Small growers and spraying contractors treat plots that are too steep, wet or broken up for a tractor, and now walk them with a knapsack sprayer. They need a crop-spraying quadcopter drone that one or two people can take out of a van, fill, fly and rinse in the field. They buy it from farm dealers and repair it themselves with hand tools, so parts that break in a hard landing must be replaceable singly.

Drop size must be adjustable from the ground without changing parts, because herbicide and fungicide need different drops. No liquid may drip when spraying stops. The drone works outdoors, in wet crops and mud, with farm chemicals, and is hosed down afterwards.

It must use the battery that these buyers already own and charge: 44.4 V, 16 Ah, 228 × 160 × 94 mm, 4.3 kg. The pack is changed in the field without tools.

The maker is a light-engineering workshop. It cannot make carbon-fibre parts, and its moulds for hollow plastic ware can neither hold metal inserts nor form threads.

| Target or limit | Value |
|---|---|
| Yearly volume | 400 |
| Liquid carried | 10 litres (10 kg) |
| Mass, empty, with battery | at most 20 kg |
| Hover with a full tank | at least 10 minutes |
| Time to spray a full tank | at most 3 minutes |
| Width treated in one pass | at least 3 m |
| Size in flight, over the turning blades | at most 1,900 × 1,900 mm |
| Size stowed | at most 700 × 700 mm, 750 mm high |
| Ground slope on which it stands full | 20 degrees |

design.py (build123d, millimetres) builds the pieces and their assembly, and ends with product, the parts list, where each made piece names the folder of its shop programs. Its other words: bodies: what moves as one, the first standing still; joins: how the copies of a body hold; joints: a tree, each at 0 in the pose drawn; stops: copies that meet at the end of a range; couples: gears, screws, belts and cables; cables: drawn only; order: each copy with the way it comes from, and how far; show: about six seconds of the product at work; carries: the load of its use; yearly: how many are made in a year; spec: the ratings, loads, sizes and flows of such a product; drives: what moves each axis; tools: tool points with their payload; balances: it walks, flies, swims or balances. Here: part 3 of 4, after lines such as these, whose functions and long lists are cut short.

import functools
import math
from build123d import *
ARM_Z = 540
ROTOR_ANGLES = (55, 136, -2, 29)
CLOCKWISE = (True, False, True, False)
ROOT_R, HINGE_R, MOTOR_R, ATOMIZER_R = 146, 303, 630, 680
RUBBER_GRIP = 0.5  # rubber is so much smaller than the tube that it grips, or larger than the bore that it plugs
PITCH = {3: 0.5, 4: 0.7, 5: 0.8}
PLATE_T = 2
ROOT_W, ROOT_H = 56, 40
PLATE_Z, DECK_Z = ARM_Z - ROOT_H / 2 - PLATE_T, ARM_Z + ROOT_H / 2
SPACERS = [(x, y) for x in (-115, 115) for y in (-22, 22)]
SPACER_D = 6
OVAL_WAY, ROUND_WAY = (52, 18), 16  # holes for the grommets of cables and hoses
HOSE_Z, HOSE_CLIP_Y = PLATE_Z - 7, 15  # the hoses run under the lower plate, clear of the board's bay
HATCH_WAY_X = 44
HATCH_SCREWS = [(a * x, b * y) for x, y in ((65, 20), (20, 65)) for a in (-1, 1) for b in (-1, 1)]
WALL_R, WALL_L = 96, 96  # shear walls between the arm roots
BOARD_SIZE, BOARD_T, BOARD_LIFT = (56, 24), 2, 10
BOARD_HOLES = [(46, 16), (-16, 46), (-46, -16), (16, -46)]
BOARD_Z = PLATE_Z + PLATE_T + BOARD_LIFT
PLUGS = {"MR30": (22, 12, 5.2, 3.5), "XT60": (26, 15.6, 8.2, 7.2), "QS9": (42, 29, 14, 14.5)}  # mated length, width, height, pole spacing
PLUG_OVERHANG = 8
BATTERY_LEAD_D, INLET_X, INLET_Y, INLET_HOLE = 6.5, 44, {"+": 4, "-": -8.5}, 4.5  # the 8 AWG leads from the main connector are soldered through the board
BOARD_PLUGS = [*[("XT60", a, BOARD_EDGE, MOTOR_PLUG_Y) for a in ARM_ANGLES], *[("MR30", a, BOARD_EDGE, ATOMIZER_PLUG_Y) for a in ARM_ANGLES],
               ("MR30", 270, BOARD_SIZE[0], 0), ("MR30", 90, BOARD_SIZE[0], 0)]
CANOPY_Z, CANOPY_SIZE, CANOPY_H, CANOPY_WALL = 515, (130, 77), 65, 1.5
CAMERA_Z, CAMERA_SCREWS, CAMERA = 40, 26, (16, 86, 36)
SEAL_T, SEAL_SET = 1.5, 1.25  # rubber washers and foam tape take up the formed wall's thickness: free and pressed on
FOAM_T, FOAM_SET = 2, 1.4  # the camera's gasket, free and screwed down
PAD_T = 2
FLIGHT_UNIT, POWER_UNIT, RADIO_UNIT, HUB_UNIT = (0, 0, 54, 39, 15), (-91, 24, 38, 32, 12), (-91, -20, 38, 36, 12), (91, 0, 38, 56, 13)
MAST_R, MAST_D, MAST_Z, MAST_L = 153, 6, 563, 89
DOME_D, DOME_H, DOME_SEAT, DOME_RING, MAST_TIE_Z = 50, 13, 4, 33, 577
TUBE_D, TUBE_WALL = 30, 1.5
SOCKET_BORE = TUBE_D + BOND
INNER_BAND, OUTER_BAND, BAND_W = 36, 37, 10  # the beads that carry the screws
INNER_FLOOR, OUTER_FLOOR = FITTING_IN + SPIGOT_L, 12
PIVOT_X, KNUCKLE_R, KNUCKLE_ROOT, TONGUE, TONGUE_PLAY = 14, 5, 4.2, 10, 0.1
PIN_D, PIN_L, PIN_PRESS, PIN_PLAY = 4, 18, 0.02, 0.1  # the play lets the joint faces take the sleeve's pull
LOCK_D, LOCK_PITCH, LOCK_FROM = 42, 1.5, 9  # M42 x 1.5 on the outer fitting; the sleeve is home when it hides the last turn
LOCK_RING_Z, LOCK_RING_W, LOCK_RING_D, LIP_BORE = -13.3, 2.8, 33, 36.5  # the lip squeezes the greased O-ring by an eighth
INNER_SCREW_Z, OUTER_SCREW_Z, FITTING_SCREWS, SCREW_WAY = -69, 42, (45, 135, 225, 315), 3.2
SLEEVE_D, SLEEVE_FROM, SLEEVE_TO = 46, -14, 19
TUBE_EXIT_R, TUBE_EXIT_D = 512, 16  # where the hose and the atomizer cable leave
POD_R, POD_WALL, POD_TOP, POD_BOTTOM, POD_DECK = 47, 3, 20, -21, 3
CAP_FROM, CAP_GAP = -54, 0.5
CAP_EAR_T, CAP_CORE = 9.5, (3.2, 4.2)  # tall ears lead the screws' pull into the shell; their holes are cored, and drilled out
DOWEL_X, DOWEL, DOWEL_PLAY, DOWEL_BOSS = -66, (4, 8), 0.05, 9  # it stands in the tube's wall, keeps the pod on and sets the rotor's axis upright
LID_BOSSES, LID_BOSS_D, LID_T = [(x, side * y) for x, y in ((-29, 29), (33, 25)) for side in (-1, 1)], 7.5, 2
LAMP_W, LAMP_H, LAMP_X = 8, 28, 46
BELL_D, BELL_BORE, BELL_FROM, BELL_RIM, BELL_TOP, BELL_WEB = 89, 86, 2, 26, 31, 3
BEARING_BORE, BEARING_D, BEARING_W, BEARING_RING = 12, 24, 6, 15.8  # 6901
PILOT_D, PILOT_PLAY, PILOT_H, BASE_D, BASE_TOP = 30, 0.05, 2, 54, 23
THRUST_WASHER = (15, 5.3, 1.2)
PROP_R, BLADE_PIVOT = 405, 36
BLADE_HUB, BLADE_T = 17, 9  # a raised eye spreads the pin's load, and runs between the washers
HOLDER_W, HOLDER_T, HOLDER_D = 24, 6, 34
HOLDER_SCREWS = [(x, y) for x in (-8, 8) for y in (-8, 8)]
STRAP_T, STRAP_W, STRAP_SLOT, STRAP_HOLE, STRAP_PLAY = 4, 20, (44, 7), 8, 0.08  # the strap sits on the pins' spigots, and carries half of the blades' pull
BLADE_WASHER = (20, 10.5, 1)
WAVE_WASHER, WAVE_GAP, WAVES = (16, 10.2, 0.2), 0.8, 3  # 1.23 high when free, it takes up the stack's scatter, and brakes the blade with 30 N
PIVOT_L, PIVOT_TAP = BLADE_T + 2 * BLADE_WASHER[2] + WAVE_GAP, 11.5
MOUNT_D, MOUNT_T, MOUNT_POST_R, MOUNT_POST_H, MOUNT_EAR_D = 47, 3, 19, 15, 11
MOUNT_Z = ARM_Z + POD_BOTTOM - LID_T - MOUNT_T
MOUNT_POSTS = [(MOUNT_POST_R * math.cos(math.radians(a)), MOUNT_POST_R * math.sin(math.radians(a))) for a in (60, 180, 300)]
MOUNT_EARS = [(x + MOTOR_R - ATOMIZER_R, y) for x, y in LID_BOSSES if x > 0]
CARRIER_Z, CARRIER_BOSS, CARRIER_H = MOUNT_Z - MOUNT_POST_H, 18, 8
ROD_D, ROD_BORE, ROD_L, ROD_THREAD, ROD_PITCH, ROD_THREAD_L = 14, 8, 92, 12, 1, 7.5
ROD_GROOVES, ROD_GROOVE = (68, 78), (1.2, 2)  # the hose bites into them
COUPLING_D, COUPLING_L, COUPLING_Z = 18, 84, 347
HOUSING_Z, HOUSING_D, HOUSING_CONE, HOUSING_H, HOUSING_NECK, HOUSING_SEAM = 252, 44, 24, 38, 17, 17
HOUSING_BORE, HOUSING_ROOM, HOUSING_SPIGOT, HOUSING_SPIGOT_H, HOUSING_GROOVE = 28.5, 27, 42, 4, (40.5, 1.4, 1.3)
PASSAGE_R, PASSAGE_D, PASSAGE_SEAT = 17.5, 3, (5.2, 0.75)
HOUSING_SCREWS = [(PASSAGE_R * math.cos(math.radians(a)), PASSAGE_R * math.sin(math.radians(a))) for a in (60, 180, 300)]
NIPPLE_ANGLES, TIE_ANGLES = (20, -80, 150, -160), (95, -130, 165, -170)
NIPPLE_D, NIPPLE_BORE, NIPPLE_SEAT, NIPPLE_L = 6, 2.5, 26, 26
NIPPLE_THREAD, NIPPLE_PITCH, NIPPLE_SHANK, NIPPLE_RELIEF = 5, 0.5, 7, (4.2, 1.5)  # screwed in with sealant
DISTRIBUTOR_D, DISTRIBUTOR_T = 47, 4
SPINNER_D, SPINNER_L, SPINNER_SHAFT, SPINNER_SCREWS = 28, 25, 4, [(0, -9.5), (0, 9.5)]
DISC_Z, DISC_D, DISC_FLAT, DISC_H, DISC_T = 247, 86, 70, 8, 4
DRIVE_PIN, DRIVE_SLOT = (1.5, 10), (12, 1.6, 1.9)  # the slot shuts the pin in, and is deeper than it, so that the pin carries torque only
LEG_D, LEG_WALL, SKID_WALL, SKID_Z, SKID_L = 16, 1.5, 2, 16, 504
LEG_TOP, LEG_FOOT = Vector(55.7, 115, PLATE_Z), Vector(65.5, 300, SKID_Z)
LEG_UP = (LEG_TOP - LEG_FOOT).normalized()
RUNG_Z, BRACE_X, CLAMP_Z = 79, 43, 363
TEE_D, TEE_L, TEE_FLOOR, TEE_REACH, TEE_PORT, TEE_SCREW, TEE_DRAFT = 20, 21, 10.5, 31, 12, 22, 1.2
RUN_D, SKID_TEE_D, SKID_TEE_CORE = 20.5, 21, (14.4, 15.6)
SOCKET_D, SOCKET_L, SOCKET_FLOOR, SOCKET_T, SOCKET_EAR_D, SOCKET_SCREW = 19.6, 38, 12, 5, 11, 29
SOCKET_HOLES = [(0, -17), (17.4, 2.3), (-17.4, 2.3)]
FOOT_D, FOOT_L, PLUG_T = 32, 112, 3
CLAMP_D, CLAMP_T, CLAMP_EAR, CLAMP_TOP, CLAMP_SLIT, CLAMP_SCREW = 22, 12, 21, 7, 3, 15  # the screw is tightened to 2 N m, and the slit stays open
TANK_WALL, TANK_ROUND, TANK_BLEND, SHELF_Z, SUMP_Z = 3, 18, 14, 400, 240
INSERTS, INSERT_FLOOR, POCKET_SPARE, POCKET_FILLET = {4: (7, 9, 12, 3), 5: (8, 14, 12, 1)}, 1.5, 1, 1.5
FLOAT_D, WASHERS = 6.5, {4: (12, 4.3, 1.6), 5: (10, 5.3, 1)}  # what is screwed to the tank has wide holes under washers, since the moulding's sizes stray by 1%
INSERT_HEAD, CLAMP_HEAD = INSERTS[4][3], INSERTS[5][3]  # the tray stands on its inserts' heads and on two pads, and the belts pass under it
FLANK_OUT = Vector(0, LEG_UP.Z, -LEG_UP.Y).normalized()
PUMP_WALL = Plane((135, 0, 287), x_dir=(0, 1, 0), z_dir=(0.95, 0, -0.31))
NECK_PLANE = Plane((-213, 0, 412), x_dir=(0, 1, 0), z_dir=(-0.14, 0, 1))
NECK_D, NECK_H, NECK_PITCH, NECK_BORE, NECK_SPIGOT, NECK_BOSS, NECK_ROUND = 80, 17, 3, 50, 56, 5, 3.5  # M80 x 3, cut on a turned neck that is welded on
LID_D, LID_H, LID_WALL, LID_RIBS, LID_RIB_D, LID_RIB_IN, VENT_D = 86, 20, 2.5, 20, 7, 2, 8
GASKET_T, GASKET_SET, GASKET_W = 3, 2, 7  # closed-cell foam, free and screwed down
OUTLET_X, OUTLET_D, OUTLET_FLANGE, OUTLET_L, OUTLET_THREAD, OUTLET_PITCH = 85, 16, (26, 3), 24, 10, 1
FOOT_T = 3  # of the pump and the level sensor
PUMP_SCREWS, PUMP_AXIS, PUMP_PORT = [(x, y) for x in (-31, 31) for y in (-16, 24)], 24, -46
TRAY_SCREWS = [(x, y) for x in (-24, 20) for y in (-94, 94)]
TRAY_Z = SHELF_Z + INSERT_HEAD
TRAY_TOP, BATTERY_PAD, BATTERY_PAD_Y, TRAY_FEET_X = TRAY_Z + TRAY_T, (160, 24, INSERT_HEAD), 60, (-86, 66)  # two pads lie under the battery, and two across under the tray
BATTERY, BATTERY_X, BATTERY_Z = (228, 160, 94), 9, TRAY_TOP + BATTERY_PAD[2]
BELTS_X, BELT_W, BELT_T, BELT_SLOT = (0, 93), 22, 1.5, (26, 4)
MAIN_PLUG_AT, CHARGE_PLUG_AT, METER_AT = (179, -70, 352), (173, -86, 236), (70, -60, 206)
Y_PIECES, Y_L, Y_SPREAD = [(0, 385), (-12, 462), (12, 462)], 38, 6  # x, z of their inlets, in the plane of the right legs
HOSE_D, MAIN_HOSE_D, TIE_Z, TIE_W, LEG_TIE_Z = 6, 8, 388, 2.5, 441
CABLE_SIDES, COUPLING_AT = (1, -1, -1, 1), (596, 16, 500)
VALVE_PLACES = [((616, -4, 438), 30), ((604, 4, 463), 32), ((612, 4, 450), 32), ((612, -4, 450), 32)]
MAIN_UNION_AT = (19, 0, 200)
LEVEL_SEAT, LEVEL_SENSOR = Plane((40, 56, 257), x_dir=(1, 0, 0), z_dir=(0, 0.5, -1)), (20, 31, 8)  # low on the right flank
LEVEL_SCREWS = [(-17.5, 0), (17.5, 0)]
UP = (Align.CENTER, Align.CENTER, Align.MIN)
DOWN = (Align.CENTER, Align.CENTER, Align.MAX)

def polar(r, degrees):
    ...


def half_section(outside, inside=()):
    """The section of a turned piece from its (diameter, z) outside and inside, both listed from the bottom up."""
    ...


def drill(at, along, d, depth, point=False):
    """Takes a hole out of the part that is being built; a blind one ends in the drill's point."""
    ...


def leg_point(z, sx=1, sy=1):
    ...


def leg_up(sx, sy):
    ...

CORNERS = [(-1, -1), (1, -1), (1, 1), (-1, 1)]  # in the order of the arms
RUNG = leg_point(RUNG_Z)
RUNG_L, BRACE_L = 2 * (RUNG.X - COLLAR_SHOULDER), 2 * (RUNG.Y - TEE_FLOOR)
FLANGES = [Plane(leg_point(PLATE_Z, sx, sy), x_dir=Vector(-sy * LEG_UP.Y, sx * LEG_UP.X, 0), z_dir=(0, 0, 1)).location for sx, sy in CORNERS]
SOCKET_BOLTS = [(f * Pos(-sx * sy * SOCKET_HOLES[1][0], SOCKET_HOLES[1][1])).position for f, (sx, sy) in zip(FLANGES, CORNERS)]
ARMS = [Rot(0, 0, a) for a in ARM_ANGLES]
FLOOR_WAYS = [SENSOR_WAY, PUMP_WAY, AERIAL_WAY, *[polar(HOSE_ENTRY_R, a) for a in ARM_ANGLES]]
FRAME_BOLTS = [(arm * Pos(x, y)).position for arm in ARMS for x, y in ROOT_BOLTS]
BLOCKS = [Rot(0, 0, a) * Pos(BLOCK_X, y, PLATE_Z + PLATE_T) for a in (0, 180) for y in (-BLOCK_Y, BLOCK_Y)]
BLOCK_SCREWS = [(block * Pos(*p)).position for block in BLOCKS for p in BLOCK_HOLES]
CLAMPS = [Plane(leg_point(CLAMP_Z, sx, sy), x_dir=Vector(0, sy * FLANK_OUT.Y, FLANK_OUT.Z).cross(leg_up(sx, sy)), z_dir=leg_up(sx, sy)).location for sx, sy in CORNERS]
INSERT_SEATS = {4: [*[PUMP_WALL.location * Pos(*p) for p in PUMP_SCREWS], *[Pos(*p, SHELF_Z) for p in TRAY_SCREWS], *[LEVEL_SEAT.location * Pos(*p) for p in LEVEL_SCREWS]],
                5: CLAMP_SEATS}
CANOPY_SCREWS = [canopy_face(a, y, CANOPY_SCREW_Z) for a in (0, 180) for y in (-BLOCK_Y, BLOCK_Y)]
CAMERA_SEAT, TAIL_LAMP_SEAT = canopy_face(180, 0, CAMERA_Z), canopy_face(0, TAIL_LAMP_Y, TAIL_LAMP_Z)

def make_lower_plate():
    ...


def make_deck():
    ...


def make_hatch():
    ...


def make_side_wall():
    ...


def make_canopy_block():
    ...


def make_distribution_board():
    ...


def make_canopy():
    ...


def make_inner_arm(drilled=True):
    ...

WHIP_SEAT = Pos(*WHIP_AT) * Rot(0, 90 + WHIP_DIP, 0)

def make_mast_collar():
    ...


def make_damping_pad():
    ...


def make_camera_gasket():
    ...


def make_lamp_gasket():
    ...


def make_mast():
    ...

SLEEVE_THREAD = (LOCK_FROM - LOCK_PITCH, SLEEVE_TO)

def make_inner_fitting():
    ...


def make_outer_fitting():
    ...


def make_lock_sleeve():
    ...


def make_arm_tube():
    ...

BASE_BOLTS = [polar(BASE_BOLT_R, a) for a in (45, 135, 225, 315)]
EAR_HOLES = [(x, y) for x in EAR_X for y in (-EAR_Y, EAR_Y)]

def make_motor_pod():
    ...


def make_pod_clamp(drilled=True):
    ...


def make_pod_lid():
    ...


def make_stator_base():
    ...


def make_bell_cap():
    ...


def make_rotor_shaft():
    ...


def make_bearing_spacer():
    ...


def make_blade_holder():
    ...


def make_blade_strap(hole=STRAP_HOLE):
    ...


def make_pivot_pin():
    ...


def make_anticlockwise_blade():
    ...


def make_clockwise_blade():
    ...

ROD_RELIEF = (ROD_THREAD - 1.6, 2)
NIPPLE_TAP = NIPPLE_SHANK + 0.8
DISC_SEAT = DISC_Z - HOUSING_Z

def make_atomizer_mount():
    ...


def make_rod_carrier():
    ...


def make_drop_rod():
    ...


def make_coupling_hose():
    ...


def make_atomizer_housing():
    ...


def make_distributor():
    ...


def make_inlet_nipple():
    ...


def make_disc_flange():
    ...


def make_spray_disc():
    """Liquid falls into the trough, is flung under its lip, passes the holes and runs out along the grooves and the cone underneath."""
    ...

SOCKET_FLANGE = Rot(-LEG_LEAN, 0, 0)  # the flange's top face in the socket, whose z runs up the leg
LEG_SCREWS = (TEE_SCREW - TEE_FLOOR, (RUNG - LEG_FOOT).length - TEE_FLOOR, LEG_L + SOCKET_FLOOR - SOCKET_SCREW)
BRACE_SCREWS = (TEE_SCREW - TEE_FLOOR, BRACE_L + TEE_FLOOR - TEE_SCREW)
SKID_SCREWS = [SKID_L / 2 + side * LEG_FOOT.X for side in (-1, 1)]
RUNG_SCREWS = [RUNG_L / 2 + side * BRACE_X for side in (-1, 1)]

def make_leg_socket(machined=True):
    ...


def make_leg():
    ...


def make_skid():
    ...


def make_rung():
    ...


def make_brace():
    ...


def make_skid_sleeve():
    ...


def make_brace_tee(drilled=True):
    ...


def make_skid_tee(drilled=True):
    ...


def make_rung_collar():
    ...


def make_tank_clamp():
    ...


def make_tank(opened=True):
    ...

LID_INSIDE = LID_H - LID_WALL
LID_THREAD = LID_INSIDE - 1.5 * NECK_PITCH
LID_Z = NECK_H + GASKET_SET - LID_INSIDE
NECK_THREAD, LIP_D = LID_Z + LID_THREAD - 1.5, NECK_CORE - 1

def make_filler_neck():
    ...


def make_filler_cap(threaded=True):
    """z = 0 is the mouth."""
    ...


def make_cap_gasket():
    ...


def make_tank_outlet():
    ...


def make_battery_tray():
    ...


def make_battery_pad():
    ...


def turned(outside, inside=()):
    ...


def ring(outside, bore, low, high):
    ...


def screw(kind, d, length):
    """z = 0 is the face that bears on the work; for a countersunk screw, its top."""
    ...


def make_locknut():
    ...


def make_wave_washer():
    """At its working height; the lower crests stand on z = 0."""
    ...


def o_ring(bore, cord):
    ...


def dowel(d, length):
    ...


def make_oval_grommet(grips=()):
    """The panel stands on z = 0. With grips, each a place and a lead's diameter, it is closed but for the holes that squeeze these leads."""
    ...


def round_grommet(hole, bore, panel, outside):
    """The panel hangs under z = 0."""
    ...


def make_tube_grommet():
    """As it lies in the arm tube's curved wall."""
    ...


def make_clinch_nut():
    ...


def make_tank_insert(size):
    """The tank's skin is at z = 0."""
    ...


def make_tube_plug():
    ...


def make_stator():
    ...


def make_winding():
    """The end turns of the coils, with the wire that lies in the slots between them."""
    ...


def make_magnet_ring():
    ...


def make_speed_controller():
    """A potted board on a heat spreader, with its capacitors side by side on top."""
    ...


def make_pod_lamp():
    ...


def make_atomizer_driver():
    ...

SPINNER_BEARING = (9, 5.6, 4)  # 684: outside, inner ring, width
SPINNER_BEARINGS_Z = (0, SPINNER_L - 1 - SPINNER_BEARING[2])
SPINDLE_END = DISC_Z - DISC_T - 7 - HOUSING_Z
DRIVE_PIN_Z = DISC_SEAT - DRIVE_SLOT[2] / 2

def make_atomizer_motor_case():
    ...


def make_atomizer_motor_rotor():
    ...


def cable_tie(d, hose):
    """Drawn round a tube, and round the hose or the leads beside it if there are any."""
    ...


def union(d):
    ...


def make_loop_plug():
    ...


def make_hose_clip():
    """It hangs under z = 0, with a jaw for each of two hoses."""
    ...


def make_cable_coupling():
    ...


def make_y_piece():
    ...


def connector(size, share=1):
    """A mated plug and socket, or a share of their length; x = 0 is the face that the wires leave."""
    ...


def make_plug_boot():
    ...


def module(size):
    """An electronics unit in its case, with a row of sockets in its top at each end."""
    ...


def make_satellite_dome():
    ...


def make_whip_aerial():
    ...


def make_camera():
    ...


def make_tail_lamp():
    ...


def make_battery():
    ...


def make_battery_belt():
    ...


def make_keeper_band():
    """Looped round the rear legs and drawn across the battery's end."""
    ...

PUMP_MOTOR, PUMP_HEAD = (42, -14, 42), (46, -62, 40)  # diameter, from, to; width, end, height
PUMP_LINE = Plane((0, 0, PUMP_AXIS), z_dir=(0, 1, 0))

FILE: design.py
def make_pump_case():
    d, low, high = PUMP_MOTOR
    with BuildPart() as pump:
        with BuildSketch(Plane.XY.offset(INSERT_HEAD)):
            with Locations((0, (PUMP_SCREWS[0][1] + PUMP_SCREWS[1][1]) / 2)):
                RectangleRounded(74, 52, 5)
            with Locations(*PUMP_SCREWS):
                Circle(FLOAT_D / 2, mode=Mode.SUBTRACT)
        extrude(amount=FOOT_T)
        with Locations((0, 4, INSERT_HEAD)):
            Box(22, 44, 10, align=UP)
        with Locations(PUMP_LINE.offset(low)):
            Cylinder(d / 2, high - low, align=UP)
            with Locations(*[(0, 0, z) for z in range(10, 50, 8)]):
                Cylinder(d / 2 + 1, 3)
        with BuildSketch(PUMP_LINE.offset(low)):
            RectangleRounded(PUMP_HEAD[2], PUMP_HEAD[0], 9)
        extrude(amount=PUMP_HEAD[1] - low)
        with Locations((0, PUMP_PORT, PUMP_AXIS)):
            Cylinder(7, 68, rotation=(0, 90, 0))
        drill((-34, PUMP_PORT, PUMP_AXIS), (1, 0, 0), 5, 68)
        for y, bore, length in ((-34, 8.06, high + 34), (-30, 26, 14), (-8, 25, 38)):  # journal, crank room, air gap
            drill((0, y, PUMP_AXIS), (0, 1, 0), bore, length)
    return pump.part


def make_pump_rotor():
    with BuildPart() as rotor:
        with Locations(PUMP_LINE.offset(-33.9)):
            Cylinder(4, PUMP_MOTOR[2] + 33, align=UP)
        with Locations(PUMP_LINE.offset(-7)):
            Cylinder(12, 36, align=UP)
        with Locations(PUMP_LINE.offset(-27)):  # the eccentric that rocks the wobble plate
            with Locations((2, 0)):
                Cylinder(9.5, 8, align=UP)
    return rotor.part


def make_level_sensor():
    with BuildPart() as sensor:
        Box(*LEVEL_SENSOR, align=UP)
        fillet(sensor.edges().filter_by(Axis.Z), 4)
        chamfer(sensor.faces().sort_by(Axis.Z)[-1].edges(), 1)
        with BuildSketch(Plane.XY.offset(INSERT_HEAD)):
            SlotCenterToCenter(2 * LEVEL_SCREWS[1][0], WASHERS[4][0])
            with Locations(*LEVEL_SCREWS):
                Circle(FLOAT_D / 2, mode=Mode.SUBTRACT)
        extrude(amount=FOOT_T)
    return sensor.part


METER_L = 56


def make_flow_meter():
    with BuildPart() as meter:
        Cylinder(7, METER_L, rotation=(0, 90, 0))
        with Locations((0, 0, -2)):
            Cylinder(14, 22)
        fillet(meter.edges().group_by(Axis.Z)[0], 2)
        drill((-METER_L / 2, 0, 0), (1, 0, 0), 5, METER_L)
    return meter.part


ELBOW_THREAD, ELBOW_DROP, ELBOW_REACH = 8, 13, 22


def make_outlet_elbow():
    with BuildPart() as elbow:
        Cylinder(OUTLET_THREAD / 2, ELBOW_THREAD, align=UP)
        with BuildSketch():
            RegularPolygon(7, 6, major_radius=False)
        extrude(amount=-4)
        Cylinder(6.5, ELBOW_DROP + 7, align=DOWN)
        with Locations(Plane((0, 0, -ELBOW_DROP), z_dir=(0, 1, 0))):
            Cylinder(6.2, ELBOW_REACH, align=UP)
        drill((0, 0, ELBOW_THREAD), (0, 0, -1), 6, ELBOW_THREAD + ELBOW_DROP + 3)
        drill((0, 0, -ELBOW_DROP), (0, 1, 0), 5.5, ELBOW_REACH)
    return elbow.part


def make_strainer():
    """It stands on the elbow's thread, and comes out of the tank with it."""
    foot = ELBOW_THREAD - OUTLET_L
    with BuildPart() as strainer:
        revolve(half_section([(8, foot), (8, 40), (6, 41)], [(6, foot), (6, 39), (0, 39), (0, 41)]), Axis.Z)
        with Locations(*[(0, 0, h) for h in (8, 20, 32)]):
            for turn in (0, 90):
                Box(10, 3, 10, rotation=(0, 0, turn), mode=Mode.SUBTRACT)
    return strainer.part


def make_cap_vent():
    return turned([(VENT_D - 1, -LID_WALL - 2), (VENT_D + RUBBER_GRIP, -LID_WALL - 1), (VENT_D + RUBBER_GRIP, 0), (15, 0), (15, 3), (12, 6), (7, 7)], [(2, -LID_WALL - 2), (2, 7)])


# ---------------------------------------------------------------- places
FLIP = Rot(180, 0, 0)
CANOPY, SEALED = Pos(0, 0, CANOPY_Z), Pos(0, 0, SEAL_SET)
ROOTS = [arm * Pos(ROOT_R, 0, ARM_Z) for arm in ARMS]
HINGES = [arm * Plane((HINGE_R, 0, ARM_Z), x_dir=(0, 1, 0), z_dir=(1, 0, 0)).location for arm in ARMS]
ROOT_SCREW_SEATS, TUBE_SCREW_SEATS = ([h * Rot(0, 0, a) * Pos(d / 2, 0, z) * Rot(0, 90, 0) for h in HINGES for a in FITTING_SCREWS] for d, z in ((INNER_BAND, INNER_SCREW_Z), (OUTER_BAND, OUTER_SCREW_Z)))
PODS = [arm * Pos(MOTOR_R, 0, ARM_Z) for arm in ARMS]
MOTORS = [pod * Pos(0, 0, POD_TOP) for pod in PODS]
ROTORS = [Pos(motor.position) * Rot(0, 0, a) for motor, a in zip(MOTORS, ROTOR_ANGLES)]
HUBS = [rotor * Pos(0, 0, BELL_TOP) for rotor in ROTORS]
BLADE_SEATS = [hub * Rot(0, 0, a) * Pos(BLADE_PIVOT, 0, HOLDER_T) for hub in HUBS for a in (0, 180)]
BLADES = [seat * Pos(0, 0, BLADE_WASHER[2] + BLADE_T / 2) for seat in BLADE_SEATS]
DROPS = [arm * Pos(ATOMIZER_R, 0, 0) for arm in ARMS]
HEADS = [drop * Pos(0, 0, HOUSING_Z) * Rot(0, 0, a) for drop, a in zip(DROPS, NIPPLE_ANGLES)]
ROD_SEATS = [Pos(0, 0, CARRIER_Z - CARRIER_H) * FLIP, Pos(0, 0, HOUSING_Z + HOUSING_H)]
GROOVES_Z = [(seat * Pos(0, 0, ROD_GROOVES[0] + ROD_GROOVE[1] / 2)).position.Z for seat in ROD_SEATS]
VALVES = [arm * Pos(*at) * Rot(0, 90 + dip, 0) for arm, (at, dip) in zip(ARMS, VALVE_PLACES)]
COUPLINGS = [arm * Pos(COUPLING_AT[0], side * COUPLING_AT[1], COUPLING_AT[2]) * Rot(0, 88, 0) for arm, side in zip(ARMS, CABLE_SIDES)]
MAIN_UNION = Plane(MAIN_UNION_AT, z_dir=(0.3, 1, 0.4)).location
# A leg: z up the tube from its lower end, y toward the aircraft's middle, so that its pilot holes face outward
LEGS = [Plane(leg_point(SKID_Z, sx, sy) + leg_up(sx, sy) * TEE_FLOOR, x_dir=c.x_axis.direction, z_dir=leg_up(sx, sy)).location * Rot(0, 0, 180) for c, (sx, sy) in zip(CLAMPS, CORNERS)]
SOCKETS = [flange * SOCKET_FLANGE.inverse() for flange in FLANGES]


def square_to(axis, near):
    return Vector(near) - axis * axis.dot(Vector(near))


SKID_TEES = [Plane(leg_point(SKID_Z, sx, sy), x_dir=square_to(leg_up(sx, sy), (sx, 0, 0)), z_dir=leg_up(sx, sy)).location for sx, sy in CORNERS]
COLLARS = [Plane(leg_point(RUNG_Z, sx, sy), x_dir=square_to(Vector(1, 0, 0), -leg_up(sx, sy)), z_dir=(-sx, 0, 0)).location for sx, sy in CORNERS]

BRACE_TEES = [Plane((sx * BRACE_X, sy * RUNG.Y, RUNG_Z), x_dir=(sy, 0, 0), z_dir=(0, -sy, 0)).location for sx, sy in CORNERS]
LEG_TIE = Plane(leg_point(LEG_TIE_Z, 1, -1), x_dir=square_to(leg_up(1, -1), (-1, 0, 0)), z_dir=leg_up(1, -1)).location
SKID_ENDS = [Plane((sx * SKID_L / 2, sy * LEG_FOOT.Y, SKID_Z), z_dir=(sx, 0, 0)).location for sx, sy in CORNERS]
FLANKS = [Vector(0, sy * FLANK_OUT.Y, FLANK_OUT.Z) for sy in (-1, 1)]  # the way in which the screws of each side frame face
SKIDS, RUNGS = ([Plane((-length / 2, sy * at.Y, at.Z), x_dir=Vector(1, 0, 0).cross(out), z_dir=(1, 0, 0)).location for sy, out in zip((-1, 1), FLANKS)] for length, at in ((SKID_L, LEG_FOOT), (RUNG_L, RUNG)))
BRACES = [Pos(sx * BRACE_X, -BRACE_L / 2, RUNG_Z) * Rot(-90, 0, 0) for sx in (-1, 1)]


def pilot_seats(tubes, pilots, diameters):
    return [place * Pos(0, -d / 2, z) * Rot(90, 0, 0) for place in tubes for z, d in zip(pilots, diameters)]


LEG_SCREW_SEATS = pilot_seats(LEGS, LEG_SCREWS, (SKID_TEE_D, RUN_D, SOCKET_D + 0.55))
SKID_SCREW_SEATS, RUNG_SCREW_SEATS = pilot_seats(SKIDS, SKID_SCREWS, [SKID_TEE_D + 0.5] * 2), pilot_seats(RUNGS, RUNG_SCREWS, [RUN_D] * 2)
BRACE_SCREW_SEATS = pilot_seats(BRACES, BRACE_SCREWS, [TEE_D] * 2)
UNDER_SOCKET = [any((p - (f * Pos(*h)).position + Vector(0, 0, PLATE_Z)).length < 1 for f in FLANGES for h in SOCKET_HOLES) for p in FRAME_BOLTS]
LONG_BOLTS = [p for p, under in zip(FRAME_BOLTS, UNDER_SOCKET) if under]
SHORT_BOLTS = [p for p, under in zip(FRAME_BOLTS, UNDER_SOCKET) if not under]
PLUG_Z = BOARD_Z + BOARD_T
OUTLET_PLUGS = [Rot(0, 0, angle) * Pos(edge + PLUG_OVERHANG, across, PLUG_Z) for _, angle, edge, across in BOARD_PLUGS]
MOTOR_PLUGS, SMALL_PLUGS = OUTLET_PLUGS[:4], OUTLET_PLUGS[4:]  # the small ones feed atomizers, pump and power module
HANGING = Rot(0, -90, 0) * Rot(90, 0, 0) * Pos(0, 0, -PLUGS["QS9"][2] / 2)
MAIN_PLUG, CHARGE_PLUG = Pos(MAIN_PLUG_AT) * Pos(0, 0, PLUGS["QS9"][0] / 2) * HANGING, Pos(CHARGE_PLUG_AT) * HANGING
DECK_TOP, HATCH_TOP = DECK_Z + PLATE_T, DECK_Z + 2 * PLATE_T
WALLS = [Rot(0, 0, a) * Pos(0, WALL_R + PLATE_T / 2, ARM_Z) * Rot(90, 0, 0) for a in (0, 90, 180, 270)]
OVAL_GROMMETS = [*WALLS[:3], *[Pos(side * HATCH_WAY_X, 0, DECK_TOP) * Rot(0, 0, 90) for side in (-1, 1)]]
LAMP_LEAD_Y = -20
GRIPS = [*[(-y, BATTERY_LEAD_D) for y in INLET_Y.values()], (-LAMP_LEAD_Y, 2)]  # in the rear wall, whose x runs along -y
LOOP_X = WALL_R + 10
LOOP_PLUGS = [Plane((sx * LOOP_X, sx * -34, ARM_Z - 6), z_dir=(0, 1, 0)).location for sx in (-1, 1)]
ROUND_GROMMETS = [Pos(*at, PLATE_Z + PLATE_T) for at in FLOOR_WAYS]
MAST = ARMS[0] * Pos(MAST_R + 1, 0, MAST_Z)
DOME = MAST * Pos(0, 0, MAST_L - DOME_SEAT)
WHIP = ROOTS[0] * WHIP_SEAT
PUMP = PUMP_WALL.location
PUMP_SCREW_SEATS, SENSOR_SCREW_SEATS = ([wall * Pos(*at, INSERT_HEAD + FOOT_T + WASHERS[4][2]) for at in screws] for wall, screws in ((PUMP, PUMP_SCREWS), (LEVEL_SEAT.location, LEVEL_SCREWS)))
TRAY_SCREW_SEATS = [Pos(*at, TRAY_TOP + WASHERS[4][2]) for at in TRAY_SCREWS]
PADS = [*[Pos(BATTERY_X, side * BATTERY_PAD_Y, TRAY_TOP) for side in (-1, 1)], *[Pos(x, 0, SHELF_Z) * Rot(0, 0, 90) for x in TRAY_FEET_X]]
TANK_SCREW_SEATS = [place * Pos(-CLAMP_SCREW, CLAMP_TOP + WASHERS[5][2], 0) * Rot(-90, 0, 0) for place in CLAMPS]
OUTLET = Pos(OUTLET_X, 0, SUMP_Z)
METER = Pos(METER_AT) * Rot(0, -12, 0)
CAP = NECK_PLANE.location * Pos(0, 0, LID_Z)
SLOPE = square_to(Vector(1, 0, 0), LEG_UP)
SPLITTERS = [Plane((x, leg_point(z).Y - 3, z), x_dir=(1, 0, 0), z_dir=SLOPE).location for x, z in Y_PIECES]

if __name__ == "__main__":
    bolt_12, bolt_16, bolt_20, bolt_50, bolt_55 = (screw("ISO4762", 4, n) for n in (12, 16, 20, 50, 55))
    button_5, button_6, button_10 = (screw("ISO7380", 3, n) for n in (5, 6, 10))
    shaft_screw, tank_screw = screw("ISO7380", 5, 10), screw("ISO4762", 5, 30)
    holder_screw, tapping_screw = screw("ISO4762", 3, 12), screw("TAPPING", 2.9, 6.5)
    sunk_3, locknut = screw("ISO10642", 3, 10), make_locknut()
    wide_washer, clamp_washer = (ring(d, bore, 0, thick) for d, bore, thick in WASHERS.values())
    side_wall, sealing_washer, battery_pad = make_side_wall(), ring(7, 3.2, 0, SEAL_T), make_battery_pad()
    oval_grommet, plate_grommet, tube_grommet, clinch_nut = make_oval_grommet(), round_grommet(ROUND_WAY, 12, PLATE_T, 21), make_tube_grommet(), make_clinch_nut()
    spacer, standoff, post = ring(SPACER_D, 3, 0, ROOT_H), ring(SPACER_D, 3, 0, BOARD_LIFT), ring(SPACER_D, 3, 0, MOUNT_POST_H)
    block, inner_arm, inner_fitting, outer_fitting, sleeve = make_canopy_block(), make_inner_arm(), make_inner_fitting(), make_outer_fitting(), make_lock_sleeve()
    pin, lock_ring, arm_tube, pod_dowel = dowel(PIN_D, PIN_L), o_ring(LOCK_RING_D, 2), make_arm_tube(), dowel(*DOWEL)
    pod, pod_clamp, pod_lid, controller, lamp = make_motor_pod(), make_pod_clamp(), make_pod_lid(), make_speed_controller(), make_pod_lamp()
    base, stator, winding, magnets, bell, shaft = make_stator_base(), make_stator(), make_winding(), make_magnet_ring(), make_bell_cap(), make_rotor_shaft()
    outer_ring, inner_ring = ring(BEARING_D, BEARING_RING + 0.1, 0, BEARING_W), ring(BEARING_RING, BEARING_BORE, 0, BEARING_W)
    distance, thrust_washer = make_bearing_spacer(), ring(*THRUST_WASHER[:2], -THRUST_WASHER[2], 0)
    holder, strap, pivot_pin = make_blade_holder(), make_blade_strap(), make_pivot_pin()
    blade_washer, wave_washer = ring(*BLADE_WASHER[:2], 0, BLADE_WASHER[2]), make_wave_washer()
    right_blade, left_blade = make_clockwise_blade(), make_anticlockwise_blade()
    mount, driver, carrier, rod, coupling = make_atomizer_mount(), make_atomizer_driver(), make_rod_carrier(), make_drop_rod(), make_coupling_hose()
    housing, distributor, nipple, disc, disc_flange = make_atomizer_housing(), make_distributor(), make_inlet_nipple(), make_spray_disc(), make_disc_flange()
    spinner_case, spinner_rotor, drive_pin, disc_washer = make_atomizer_motor_case(), make_atomizer_motor_rotor(), dowel(*DRIVE_PIN), ring(9, 4.3, 0, 0.8)
    small_outer = ring(SPINNER_BEARING[0], SPINNER_BEARING[1] + 0.1, 0, SPINNER_BEARING[2])
    small_inner = ring(SPINNER_BEARING[1], SPINNER_SHAFT, 0, SPINNER_BEARING[2])
    housing_ring, passage_ring = o_ring(HOUSING_GROOVE[0], 1), o_ring(PASSAGE_D, 1)
    end_tie, hose_tie, valve, cable_coupling = cable_tie(COUPLING_D, False), cable_tie(COUPLING_D, True), union(HOSE_D), make_cable_coupling()
    socket, leg, skid, rung, brace = make_leg_socket(), make_leg(), make_skid(), make_rung(), make_brace()
    skid_tee, brace_tee, collar, foot, plug, clamp = make_skid_tee(), make_brace_tee(), make_rung_collar(), make_skid_sleeve(), make_tube_plug(), make_tank_clamp()
    insert, clamp_insert, belt, y_piece, boot, loop_plug = make_tank_insert(4), make_tank_insert(5), make_battery_belt(), make_y_piece(), make_plug_boot(), make_loop_plug()
    mr30, xt60, qs9 = (connector(size) for size in PLUGS)
    bearings_z, under_lid = (-PILOT_H, BASE_TOP - BEARING_W), POD_BOTTOM - LID_T
    assembly = Compound(children=[
        Pos(0, 0, PLATE_Z) * make_lower_plate(),  # Lower plate-1
        Pos(0, 0, DECK_Z) * make_deck(),  # Deck-1
        *[place * side_wall for place in WALLS],  # Side wall
        Pos(0, 0, DECK_TOP) * make_hatch(),  # Hatch-1
        *[Pos(*p, DECK_Z) * FLIP * clinch_nut for p in HATCH_SCREWS],  # Hatch nut
        *[Pos(*p, HATCH_TOP) * button_6 for p in HATCH_SCREWS],  # Hatch screw
        *[place * oval_grommet for place in OVAL_GROMMETS],  # Oval grommet
        WALLS[3] * make_oval_grommet(GRIPS),  # Grip grommet-1
        *[place * plate_grommet for place in ROUND_GROMMETS],  # Round grommet
        Pos(0, HOSE_CLIP_Y, PLATE_Z) * make_hose_clip(),  # Hose clip-1
        *[place * inner_arm for place in ROOTS],  # Inner arm
        *[Pos(p.X, p.Y, DECK_TOP) * bolt_50 for p in SHORT_BOLTS],  # Arm bolt
        *[Pos(p.X, p.Y, DECK_TOP) * bolt_55 for p in LONG_BOLTS],  # Leg bolt
        *[Pos(p.X, p.Y, PLATE_Z + PLATE_T) * bolt_16 for p in SOCKET_BOLTS],  # Socket bolt
        *[Pos(p.X, p.Y, PLATE_Z) * FLIP * locknut for p in SHORT_BOLTS],  # Arm nut
        *[Pos(p.X, p.Y, PLATE_Z - SOCKET_T) * FLIP * locknut for p in LONG_BOLTS + SOCKET_BOLTS],  # Leg nut
        *[Pos(*p, PLATE_Z + PLATE_T) * spacer for p in SPACERS],  # Plate spacer
        *[Pos(*p, DECK_TOP) * button_10 for p in SPACERS],  # Deck screw
        *[Pos(p[0], p[1], PLATE_Z) * FLIP * button_10 for p in SPACERS + [tuple(p) for p in BLOCK_SCREWS]],  # Plate screw
        *[place * block for place in BLOCKS],  # Canopy block
        *[Pos(*p, PLATE_Z + PLATE_T) * standoff for p in BOARD_HOLES],  # Board standoff
        *[Pos(*p, PLATE_Z) * FLIP * button_6 for p in BOARD_HOLES],  # Standoff screw
        Pos(0, 0, BOARD_Z) * make_distribution_board(),  # Distribution board-1
        *[Pos(*p, PLUG_Z) * button_6 for p in BOARD_HOLES],  # Board screw
        *[place * xt60 for place in MOTOR_PLUGS],  # Motor connector
        *[place * mr30 for place in SMALL_PLUGS],  # Small connector
        Pos(*FLIGHT_UNIT[:2], HATCH_TOP) * make_damping_pad(),  # Damping pad-1
        Pos(*FLIGHT_UNIT[:2], HATCH_TOP + PAD_T) * module(FLIGHT_UNIT),  # Flight controller-1
        Pos(*POWER_UNIT[:2], DECK_TOP) * module(POWER_UNIT),  # Power module-1
        Pos(*RADIO_UNIT[:2], DECK_TOP) * module(RADIO_UNIT),  # Radio receiver-1
        Pos(*HUB_UNIT[:2], DECK_TOP) * module(HUB_UNIT),  # Bus hub-1
        CANOPY * make_canopy(),  # Canopy-1
        *[CANOPY * seat * SEALED * Pos(0, 0, -SEAL_T) * sealing_washer for seat in CANOPY_SCREWS],  # Canopy washer
        *[CANOPY * seat * SEALED * button_10 for seat in CANOPY_SCREWS],  # Canopy screw
        *[place * loop_plug for place in LOOP_PLUGS],  # Canopy connector
        CANOPY * CAMERA_SEAT * Pos(0, 0, FOAM_SET - FOAM_T) * make_camera_gasket(),  # Camera gasket-1
        CANOPY * CAMERA_SEAT * Pos(0, 0, FOAM_SET) * make_camera(),  # Camera-1
        *[CANOPY * CAMERA_SEAT * Pos(0, y, -CANOPY_WALL) * FLIP * button_10 for y in (-CAMERA_SCREWS, CAMERA_SCREWS)],  # Camera screw
        CANOPY * TAIL_LAMP_SEAT * SEALED * Pos(0, 0, -SEAL_T) * make_lamp_gasket(),  # Lamp gasket-1
        CANOPY * TAIL_LAMP_SEAT * SEALED * make_tail_lamp(),  # Status lamp-1
        ROOTS[0] * make_mast_collar(),  # Mast collar-1
        MAST * make_mast(),  # Mast-1
        MAST * Pos(0, 0, MAST_TIE_Z - MAST_Z) * Rot(0, 0, 90) * cable_tie(MAST_D, False),  # Mast tie-1
        DOME * make_satellite_dome(),  # Satellite receiver-1
        WHIP * make_whip_aerial(),  # Aerial-1
        *[h * inner_fitting for h in HINGES],  # Inner fitting
        *[h * outer_fitting for h in HINGES],  # Outer fitting
        *[h * sleeve for h in HINGES],  # Lock sleeve
        *[h * Pos(0, 0, LOCK_RING_Z + LOCK_RING_W / 2) * lock_ring for h in HINGES],  # Lock O-ring
        *[h * Pos(PIVOT_X, -PIN_L / 2, 0) * Rot(-90, 0, 0) * pin for h in HINGES],  # Hinge pin
        *[seat * button_5 for seat in ROOT_SCREW_SEATS],  # Root screw
        *[seat * button_5 for seat in TUBE_SCREW_SEATS],  # Tube screw
        *[h * Pos(0, 0, OUTER_FLOOR) * arm_tube for h in HINGES],  # Arm tube
        *[h * Pos(0, 0, TUBE_EXIT_R - HINGE_R) * tube_grommet for h in HINGES],  # Tube grommet
        *[p * pod for p in PODS],  # Motor pod
        *[p * Pos(DOWEL_X, 0, TUBE_WALL - TUBE_D / 2 - DOWEL[1]) * pod_dowel for p in PODS],  # Pod dowel
        *[p * pod_clamp for p in PODS],  # Pod clamp
        *[p * Pos(*at, CAP_GAP + CAP_EAR_T) * bolt_20 for p in PODS for at in EAR_HOLES],  # Clamp screw
        *[p * Pos(0, 0, under_lid) * pod_lid for p in PODS],  # Pod lid
        *[p * Pos(x, y, under_lid) * FLIP * button_10 for p in PODS for x, y in LID_BOSSES if x < 0],  # Lid screw
        *[p * Pos(0, 0, POD_BOTTOM) * controller for p in PODS],  # Speed controller
        *[PODS[i] * Pos(LAMP_X, 0, POD_BOTTOM) * lamp for i in (0, 3)],  # Front lamp
        *[PODS[i] * Pos(LAMP_X, 0, POD_BOTTOM) * lamp for i in (1, 2)],  # Rear lamp
        *[m * base for m in MOTORS],  # Stator base
        *[m * Pos(*at, -POD_DECK) * FLIP * bolt_12 for m in MOTORS for at in BASE_BOLTS],  # Base screw with thread lock
        *[m * stator for m in MOTORS],  # Stator
        *[m * winding for m in MOTORS],  # Stator winding
        *[m * Pos(0, 0, z) * outer_ring for m in MOTORS for z in bearings_z],  # Rotor bearing outer ring
        *[m * Pos(0, 0, z) * inner_ring for m in MOTORS for z in bearings_z],  # Rotor bearing inner ring
        *[r * Pos(0, 0, BEARING_W - PILOT_H) * distance for r in ROTORS],  # Bearing spacer
        *[r * shaft for r in ROTORS],  # Rotor shaft
        *[r * bell for r in ROTORS],  # Bell cap
        *[r * magnets for r in ROTORS],  # Magnet ring
        *[r * Pos(0, 0, -PILOT_H) * thrust_washer for r in ROTORS],  # Thrust washer
        *[r * Pos(0, 0, -PILOT_H - THRUST_WASHER[2]) * FLIP * shaft_screw for r in ROTORS],  # Shaft screw with thread lock
        *[h * holder for h in HUBS],  # Blade holder
        *[h * Pos(*at, HOLDER_T) * holder_screw for h in HUBS for at in HOLDER_SCREWS],  # Holder screw with thread lock
        *[s * pivot_pin for s in BLADE_SEATS],  # Pivot pin
        *[s * Pos(0, 0, z) * blade_washer for s in BLADE_SEATS for z in (0, BLADE_WASHER[2] + BLADE_T)],  # Blade washer
        *[s * Pos(0, 0, PIVOT_L - WAVE_GAP) * wave_washer for s in BLADE_SEATS],  # Wave washer
        *[b * right_blade for k, b in enumerate(BLADES) if CLOCKWISE[k // 2]],  # Clockwise blade
        *[b * left_blade for k, b in enumerate(BLADES) if not CLOCKWISE[k // 2]],  # Anticlockwise blade
        *[h * Pos(0, 0, HOLDER_T + PIVOT_L) * strap for h in HUBS],  # Blade strap
        *[s * Pos(0, 0, PIVOT_L + STRAP_T) * shaft_screw for s in BLADE_SEATS],  # Pivot screw with thread lock
        *[d * Pos(0, 0, MOUNT_Z) * mount for d in DROPS],  # Atomizer mount
        *[d * Pos(*at, MOUNT_Z) * FLIP * holder_screw for d in DROPS for at in MOUNT_EARS],  # Mount screw
        *[d * Pos(*at, CARRIER_Z) * post for d in DROPS for at in MOUNT_POSTS],  # Mount post
        *[d * Pos(*at, MOUNT_Z + MOUNT_T) * sunk_3 for d in DROPS for at in MOUNT_POSTS],  # Post screw
        *[d * Pos(0, 0, CARRIER_Z) * driver for d in DROPS],  # Atomizer driver
        *[d * Pos(0, 0, CARRIER_Z) * carrier for d in DROPS],  # Rod carrier
        *[d * Pos(*at, CARRIER_Z - MOUNT_T) * FLIP * button_10 for d in DROPS for at in MOUNT_POSTS],  # Carrier screw
        *[d * at * rod for d in DROPS for at in ROD_SEATS],  # Drop rod
        *[d * Pos(0, 0, COUPLING_Z) * coupling for d in DROPS],  # Coupling hose
        *[d * Pos(0, 0, z - TIE_W / 2) * Rot(0, 0, a) * end_tie for d, a in zip(DROPS, TIE_ANGLES) for z in GROOVES_Z],  # Coupling tie
        *[d * Pos(0, 0, TIE_Z) * Rot(0, 0, a) * hose_tie for d, a in zip(DROPS, TIE_ANGLES)],  # Hose tie
        *[h * housing for h in HEADS],  # Atomizer housing
        *[h * Pos(PASSAGE_R, 0, NIPPLE_SEAT + 2) * nipple for h in HEADS],  # Inlet nipple
        *[h * Pos(0, 0, HOUSING_GROOVE[1] + HOUSING_GROOVE[2] / 2) * housing_ring for h in HEADS],  # Housing O-ring
        *[h * Pos(PASSAGE_R, 0, PASSAGE_SEAT[1] / 2) * passage_ring for h in HEADS],  # Passage O-ring
        *[h * distributor for h in HEADS],  # Distributor
        *[h * Pos(*at, -DISTRIBUTOR_T) * FLIP * sunk_3 for h in HEADS for at in HOUSING_SCREWS + SPINNER_SCREWS],  # Distributor screw
        *[h * spinner_case for h in HEADS],  # Atomizer motor
        *[h * spinner_rotor for h in HEADS],  # Atomizer rotor
        *[h * Pos(0, 0, z) * small_outer for h in HEADS for z in SPINNER_BEARINGS_Z],  # Spindle bearing outer ring
        *[h * Pos(0, 0, z) * small_inner for h in HEADS for z in SPINNER_BEARINGS_Z],  # Spindle bearing inner ring
        *[h * disc_flange for h in HEADS],  # Disc flange
        *[h * Pos(-DRIVE_PIN[1] / 2, 0, DRIVE_PIN_Z) * Rot(0, 90, 0) * drive_pin for h in HEADS],  # Drive pin
        *[h * Pos(0, 0, DISC_SEAT) * disc for h in HEADS],  # Spray disc
        *[h * Pos(0, 0, DISC_SEAT - DISC_T) * FLIP * disc_washer for h in HEADS],  # Disc washer
        *[h * Pos(0, 0, DISC_SEAT - DISC_T - 0.8) * FLIP * locknut for h in HEADS],  # Disc nut
        *[place * valve for place in VALVES],  # Anti-drip valve
        *[place * cable_coupling for place in COUPLINGS],  # Cable coupling
        *[place * socket for place in SOCKETS],  # Leg socket
        *[place * leg for place in LEGS],  # Leg
        *[place * tapping_screw for place in LEG_SCREW_SEATS],  # Leg screw
        *[place * tapping_screw for place in SKID_SCREW_SEATS],  # Skid screw
        *[place * tapping_screw for place in RUNG_SCREW_SEATS],  # Rung screw
        *[place * tapping_screw for place in BRACE_SCREW_SEATS],  # Brace screw
        *[place * skid_tee for place in SKID_TEES],  # Skid tee
        *[place * brace_tee for place in BRACE_TEES],  # Brace tee
        *[place * collar for place in COLLARS],  # Rung collar
        *[place * skid for place in SKIDS],  # Skid
        *[place * rung for place in RUNGS],  # Rung
        *[place * brace for place in BRACES],  # Brace
        *[end * Pos(0, 0, PLUG_T - FOOT_L) * foot for end in SKID_ENDS],  # Skid sleeve
        *[end * plug for end in SKID_ENDS],  # Skid plug
        Pos() * make_tank(),  # Tank-1
        *[seat * insert for seat in INSERT_SEATS[4]],  # Tank insert
        *[seat * clamp_insert for seat in INSERT_SEATS[5]],  # Clamp insert
        *[place * clamp for place in CLAMPS],  # Tank clamp
        *[seat * FLIP * clamp_washer for seat in TANK_SCREW_SEATS],  # Clamp washer
        *[seat * tank_screw for seat in TANK_SCREW_SEATS],  # Tank screw
        NECK_PLANE.location * make_filler_neck(),  # Filler neck-1
        CAP * make_filler_cap(),  # Filler cap-1
        CAP * Pos(0, 0, LID_INSIDE - GASKET_T) * make_cap_gasket(),  # Cap gasket-1
        CAP * Pos(0, 0, LID_H) * make_cap_vent(),  # Cap vent-1
        OUTLET * make_tank_outlet(),  # Tank outlet-1
        OUTLET * make_strainer(),  # Strainer-1
        OUTLET * Pos(0, 0, -OUTLET_L) * make_outlet_elbow(),  # Outlet elbow-1
        PUMP * make_pump_case(),  # Pump-1
        PUMP * make_pump_rotor(),  # Pump rotor-1
        *[seat * bolt_12 for seat in PUMP_SCREW_SEATS],  # Pump screw
        LEVEL_SEAT.location * make_level_sensor(),  # Level sensor-1
        *[seat * bolt_12 for seat in SENSOR_SCREW_SEATS],  # Sensor screw
        METER * make_flow_meter(),  # Flow meter-1
        MAIN_UNION * union(MAIN_HOSE_D),  # Main union-1
        LEG_TIE * cable_tie(LEG_D, True),  # Leg tie-1
        SPLITTERS[0] * y_piece,  # Main Y piece-1
        *[place * y_piece for place in SPLITTERS[1:]],  # Y piece
        Pos(0, 0, TRAY_Z) * make_battery_tray(),  # Battery tray-1
        *[seat * bolt_12 for seat in TRAY_SCREW_SEATS],  # Tray screw
        *[seat * FLIP * wide_washer for seat in PUMP_SCREW_SEATS + SENSOR_SCREW_SEATS + TRAY_SCREW_SEATS],  # Wide washer
        *[place * battery_pad for place in PADS],  # Battery pad
        Pos(BATTERY_X, 0, BATTERY_Z) * make_battery(),  # Battery-1
        *[Pos(x, 0, BATTERY_Z) * belt for x in BELTS_X],  # Battery belt
        Pos() * make_keeper_band(),  # Keeper band-1
        MAIN_PLUG * qs9,  # Main connector-1
        CHARGE_PLUG * connector("QS9", 0.55),  # Charging connector-1
        *[place * Pos(0, 0, PLUGS["QS9"][2] / 2) * boot for place in (MAIN_PLUG, CHARGE_PLUG)],  # Connector boot
    ])


# ---------------------------------------------------------------- product
def made(name, material, finish, **more):
    return name, {"folder": name.lower().replace(" ", "_"), "material": material, "finish": finish, **more}


def bought(name, what, finish=None, material=None, grams=None, **more):
    given = {"finish": finish, "material": material, "grams": grams}
    return name, {"bought": what, **{key: value for key, value in given.items() if value}, **more}


def thread(d, pitch, start, end, male=False):
    return {"male": male, "d": d, "pitch": pitch, "from": list(start), "to": list(end)}


def axial(d, pitch, low, high, male=False):
    return [thread(d, pitch, (0, 0, low), (0, 0, high), male)]

def across_wall(d, z):
    """The threads of the screws that pin a tube in a fitting's socket."""
    return [thread(3, PITCH[3], (*polar(d / 2, angle), z), (*polar(SOCKET_BORE / 2, angle), z)) for angle in FITTING_SCREWS]


ALLOY, DIE_CAST, NYLON, STAINLESS = "aluminium 6061-T6", "aluminium A380", "PA6-GF30", "stainless steel 303"
STRONG = "aluminium 7075-T6"
LAMINATE = "phenolic laminate"
STIFF = "PBT-GF30"  # this grade keeps its stiffness when wet
BLACK, BLUE, CARBON, PLASTIC = "#1c1c1f anodised aluminium", "#12b2d6 anodised aluminium", "#26272b plastic", "black plastic"
DARK = "blackened steel"
# Rotors: 67 N each in hover, at 3,100 rpm and 2.3 N m; 135 N at 4,400 rpm and 4.7 N m, which the motor reaches on 44.4 V with 53 A. Its 81 x 20 air gap bears 3 N m for a whole flight
MOTOR = "frameless brushless outrunner motor 8120, 120 KV, 36 slots 40 poles, 12S, 3 N m, sensorless"
SPINNER = "brushless motor 2825, 520 KV, 50 V 60 W, sealed ball bearings, sensorless"
SUCTION = "push-in elbow M10x1 with O-ring and 50 mesh suction strainer, 8 mm tube, swivelling"
PUMP_NAME = "brushless diaphragm pump 5 l/min 3.5 bar, 50 V 60 W, with motor and driver"
# Screws in metal threads go in with medium thread lock, and those of the liquid's way with sealant; rubber and foam hold the ones through the canopy, which thread lock would crack
PIECES = dict([
    *[made(name, STRONG, BLACK) for name in ("Lower plate", "Deck", "Hatch", "Side wall")], made("Canopy block", ALLOY, "aluminium"),
    made("Distribution board", "FR4", "green"), made("Damping pad", "foam", "dark grey foam"), made("Canopy", "ASA", "#ee3a2a plastic"),
    made("Camera gasket", "foam", "dark grey foam"), made("Lamp gasket", "foam", "dark grey foam"), made("Mast collar", "PA12", PLASTIC), made("Mast", STRONG, BLACK),
    made("Inner arm", DIE_CAST, "#26272b paint"),
    made("Inner fitting", STRONG, BLACK, threads=across_wall(INNER_BAND, INNER_SCREW_Z)),
    made("Outer fitting", STRONG, BLACK, threads=[*axial(LOCK_D, LOCK_PITCH, LOCK_FROM, SLEEVE_TO, True), *across_wall(OUTER_BAND, OUTER_SCREW_Z)]),
    made("Lock sleeve", STRONG, BLACK, threads=axial(LOCK_D, LOCK_PITCH, *SLEEVE_THREAD)),
    made("Arm tube", STRONG, BLACK), made("Motor pod", DIE_CAST, "black paint"), made("Pod clamp", DIE_CAST, "black paint"), made("Pod lid", "aluminium 5052-H32", BLACK),
    made("Stator base", ALLOY, BLACK), made("Bearing spacer", STAINLESS, "stainless steel"), made("Rotor shaft", STAINLESS, "stainless steel"), made("Bell cap", ALLOY, BLACK),
    made("Blade holder", ALLOY, BLACK), made("Pivot pin", STAINLESS, "stainless steel"), made("Blade strap", ALLOY, BLACK),
    made("Clockwise blade", STIFF, "#474b57 plastic"), made("Anticlockwise blade", STIFF, "#474b57 plastic"),
    made("Atomizer mount", ALLOY, BLUE), made("Rod carrier", ALLOY, BLUE, threads=axial(ROD_THREAD, ROD_PITCH, -CARRIER_H, 0)),
    made("Drop rod", ALLOY, BLUE, threads=axial(ROD_THREAD, ROD_PITCH, -ROD_THREAD_L, -ROD_RELIEF[1], True)), made("Coupling hose", "rubber EPDM", "black rubber"),
    made("Atomizer housing", ALLOY, BLUE, threads=[*axial(ROD_THREAD, ROD_PITCH, HOUSING_ROOM, HOUSING_H),
                                                   thread(NIPPLE_THREAD, NIPPLE_PITCH, (PASSAGE_R, 0, NIPPLE_SEAT + 2), (PASSAGE_R, 0, NIPPLE_SEAT + 2 - NIPPLE_TAP))]),
    made("Inlet nipple", STRONG, BLUE, threads=axial(NIPPLE_THREAD, NIPPLE_PITCH, -NIPPLE_SHANK, -NIPPLE_RELIEF[1], True)), made("Distributor", ALLOY, BLUE), made("Spray disc", ALLOY, BLUE),
    made("Disc flange", STAINLESS, "stainless steel"),
    made("Leg socket", DIE_CAST, "black paint"), made("Leg", STRONG, BLACK), made("Skid", STRONG, BLACK), made("Rung", ALLOY, BLACK), made("Brace", ALLOY, BLACK),
    made("Skid tee", DIE_CAST, "black paint"), made("Brace tee", NYLON, PLASTIC), made("Rung collar", NYLON, PLASTIC), made("Skid sleeve", "foam", "#33353d foam"),
    made("Tank", "HDPE", "#eef0f4 plastic"), made("Filler neck", "HDPE", "#eef0f4 plastic", threads=axial(NECK_D, NECK_PITCH, NECK_BOSS, NECK_THREAD, True)),
    made("Tank clamp", ALLOY, BLACK), made("Filler cap", "PP", "#1f8fe0 plastic", threads=axial(NECK_D, NECK_PITCH, 0, LID_THREAD)),
    made("Cap gasket", "foam", "dark grey foam"), made("Tank outlet", "HDPE", PLASTIC), made("Battery tray", LAMINATE, CARBON),
    made("Battery pad", "rubber EPDM", "black rubber"),
    bought("Arm bolt", "ISO4762 M4x50"), bought("Leg bolt", "ISO4762 M4x55"), bought("Tank screw", "ISO4762 M5x30", DARK), bought("Socket bolt", "ISO4762 M4x16", "stainless steel"),
    bought("Clamp screw", "ISO4762 M4x20", "stainless steel"),
    *[bought(name, "ISO4762 M4x12", "stainless steel") for name in ("Base screw with thread lock", "Pump screw", "Sensor screw", "Tray screw")],
    *[bought(name, "ISO10511 M4") for name in ("Arm nut", "Leg nut", "Disc nut")],
    *[bought(name, "ISO7380 M3x10", "stainless steel") for name in ("Deck screw", "Plate screw", "Lid screw", "Carrier screw", "Canopy screw", "Camera screw")],
    bought("Canopy washer", "EPDM sealing washer M3, 3.2 x 7 x 1.5", "black rubber", "rubber EPDM", 0.1),
    *[bought(name, "ISO7380 M3x6", "stainless steel") for name in ("Standoff screw", "Board screw", "Hatch screw")],
    *[bought(name, "ISO7380 M3x5", "stainless steel") for name in ("Root screw", "Tube screw")],  # they end flush with the bore
    *[bought(name, "ISO4762 M3x12", "stainless steel") for name in ("Holder screw with thread lock", "Mount screw")],
    *[bought(name, "ISO10642 M3x10", "stainless steel") for name in ("Post screw", "Distributor screw")],
    bought("Shaft screw with thread lock", "ISO7380 M5x10", "stainless steel"), bought("Pivot screw with thread lock", "ISO7380 M5x10", "stainless steel"),
    *[bought(name, "TAPPING 2.9x6.5", "stainless steel") for name in ("Leg screw", "Skid screw", "Rung screw", "Brace screw")], bought("Disc washer", "ISO7089 M4", "stainless steel"),
    bought("Hinge pin", f"hardened dowel pin {PIN_D} m6 x {PIN_L}, stainless, ISO 8734", "stainless steel", "stainless steel 420", 1.8), bought("Drive pin", "ISO2338 1.5x10", "stainless steel"),
    bought("Pod dowel", "ISO2338 4x8", "stainless steel"),
    bought("Wave washer", "wave spring washer 10 x 16 x 0.2, for 10 mm shaft, 30 N", "stainless steel", "stainless spring steel 301", 0.19, flexible=True),
    bought("Lock O-ring", f"ORING {LOCK_RING_D}x2"), bought("Housing O-ring", f"ORING {HOUSING_GROOVE[0]}x1"), bought("Passage O-ring", "ORING 3x1"),
    bought("Rotor bearing outer ring", "BEARING 6901"), bought("Rotor bearing inner ring", "BEARING 6901"),
    bought("Hatch nut", "CLINCH M3"),  # of the hardened kind, for hard sheet; pressed in after anodising
    bought("Grip grommet", "split strain-relief grommet for a 52 x 18 slot, 2 mm panel, leads 6.5, 6.5 and 2", "black rubber", "rubber", 7),
    bought("Hose clip", "self-adhesive twin clip for 6 mm tube", PLASTIC, "pa66", 1.5),
    bought("Round grommet", "rubber grommet for a 16 mm hole, 16 x 12, 2 mm panel", "black rubber", "rubber", 1.4, flexible=True),
    bought("Oval grommet", "oval rubber grommet for a 52 x 18 slot, 2 mm panel", "black rubber", "rubber", 3.5),
    bought("Tube grommet", "thin rubber grommet for a 16 mm hole, 16 x 13, 1.5 mm wall", "black rubber", "rubber", 0.6),
    bought("Thrust washer", "large washer ISO7093 M5, 15 x 1.2, stainless", "stainless steel", "stainless steel", 1.5),
    bought("Wide washer", "heavy washer DIN7349 M4, 12 x 1.6, stainless", "stainless steel", "stainless steel", 1.2), bought("Clamp washer", "ISO7089 M5", DARK),
    bought("Blade washer", "ptfe washer M10, 10.5 x 20 x 1", PLASTIC, "ptfe", 0.5),
    bought("Plate spacer", "aluminium round spacer M3 x 40, threaded, outside 6", "aluminium", "aluminium", 2.4, threads=axial(3, PITCH[3], 0, ROOT_H)),
    bought("Board standoff", "aluminium round spacer M3 x 10, threaded, outside 6", "aluminium", "aluminium", 0.6, threads=axial(3, PITCH[3], 0, BOARD_LIFT)),
    bought("Mount post", "aluminium round spacer M3 x 15, threaded, outside 6", BLUE, "aluminium", 0.9, threads=axial(3, PITCH[3], 0, MOUNT_POST_H)),
    *[bought(name, f"knurled heat-set insert M{size} with flange, closed end, stainless", "stainless steel", "stainless steel", grams,
             threads=axial(size, PITCH[size], INSERT_FLOOR - INSERTS[size][1], INSERTS[size][3])) for name, size, grams in (("Tank insert", 4, 4.3), ("Clamp insert", 5, 4.3))],
    bought("Skid plug", "rubber plug for tube 16 x 2", "black rubber", "rubber EPDM", 2),
    bought("Stator", MOTOR, "steel", "laminated silicon steel", 270), bought("Stator winding", MOTOR, "copper", "copper, varnished", 130),
    bought("Magnet ring", MOTOR, "black paint", "steel ring with neodymium magnets", 155),
    bought("Speed controller", "field-oriented speed controller 12S 80 A, potted", PLASTIC, "potted board", 85),
    bought("Front lamp", "LED lamp bar 12 V 1 W, red", "#5a1a22 plastic", "PC", 3), bought("Rear lamp", "LED lamp bar 12 V 1 W, green", "#1fa55a plastic", "PC", 3),
    bought("Atomizer driver", "brushless motor driver 14S 5 A, potted", PLASTIC, "potted board", 28),
    bought("Atomizer motor", SPINNER, "steel", "aluminium, steel and copper", 48, threads=[thread(3, PITCH[3], (*p, 0), (*p, 7)) for p in SPINNER_SCREWS]),
    bought("Atomizer rotor", SPINNER, "stainless steel", "stainless steel with magnets", 14, threads=axial(4, PITCH[4], SPINDLE_END, SPINDLE_END + 7, True)),
    bought("Spindle bearing outer ring", SPINNER, "steel", "stainless steel", 0.5), bought("Spindle bearing inner ring", SPINNER, "steel", "stainless steel", 0.3),
    bought("Coupling tie", "cable tie 2.5 x 100, nylon, 80 N", PLASTIC, "pa66", 0.3, flexible=True),
    bought("Hose tie", "cable tie 2.5 x 160, nylon, 80 N", "white plastic", "pa66", 0.4, flexible=True),
    bought("Anti-drip valve", "in-line check valve, opens at 0.35 bar, FKM seat, push-in for 6 mm tube, 10 bar", "#1d2140 plastic", "acetal", 6),
    bought("Main union", "push-in straight union, 8 mm tube, 10 bar", "#2a55a8 plastic", "acetal", 8),
    bought("Mast tie", "cable tie 2.5 x 100, nylon, 80 N", "white plastic", "pa66", 0.3, flexible=True),
    bought("Canopy connector", "sealed in-line connector, 4 pins, 2 A, keyed", PLASTIC, "PA6", 2),
    bought("Leg tie", "cable tie 2.5 x 160, nylon, 80 N", "white plastic", "pa66", 0.4, flexible=True),
    bought("Cable coupling", "sealed in-line connector, 3 pins, 5 A, keyed", PLASTIC, "PA6", 7),
    bought("Main Y piece", "push-in Y piece, 8 mm to twice 6 mm tube, 10 bar", PLASTIC, "acetal", 9), bought("Y piece", "push-in Y piece, 6 mm tube, 10 bar", PLASTIC, "acetal", 8),
    bought("Outlet elbow", SUCTION, PLASTIC, "acetal", 12, threads=axial(OUTLET_THREAD, OUTLET_PITCH, 0, ELBOW_THREAD, True)), bought("Strainer", SUCTION, "stainless steel", "PP with stainless mesh", 3),
    bought("Cap vent", "silicone breather valve for an 8 mm hole", "white rubber", "silicone", 1),
    bought("Pump", PUMP_NAME, PLASTIC, "PA6 and aluminium", 290), bought("Pump rotor", PUMP_NAME, "steel", "steel with magnets", 90),
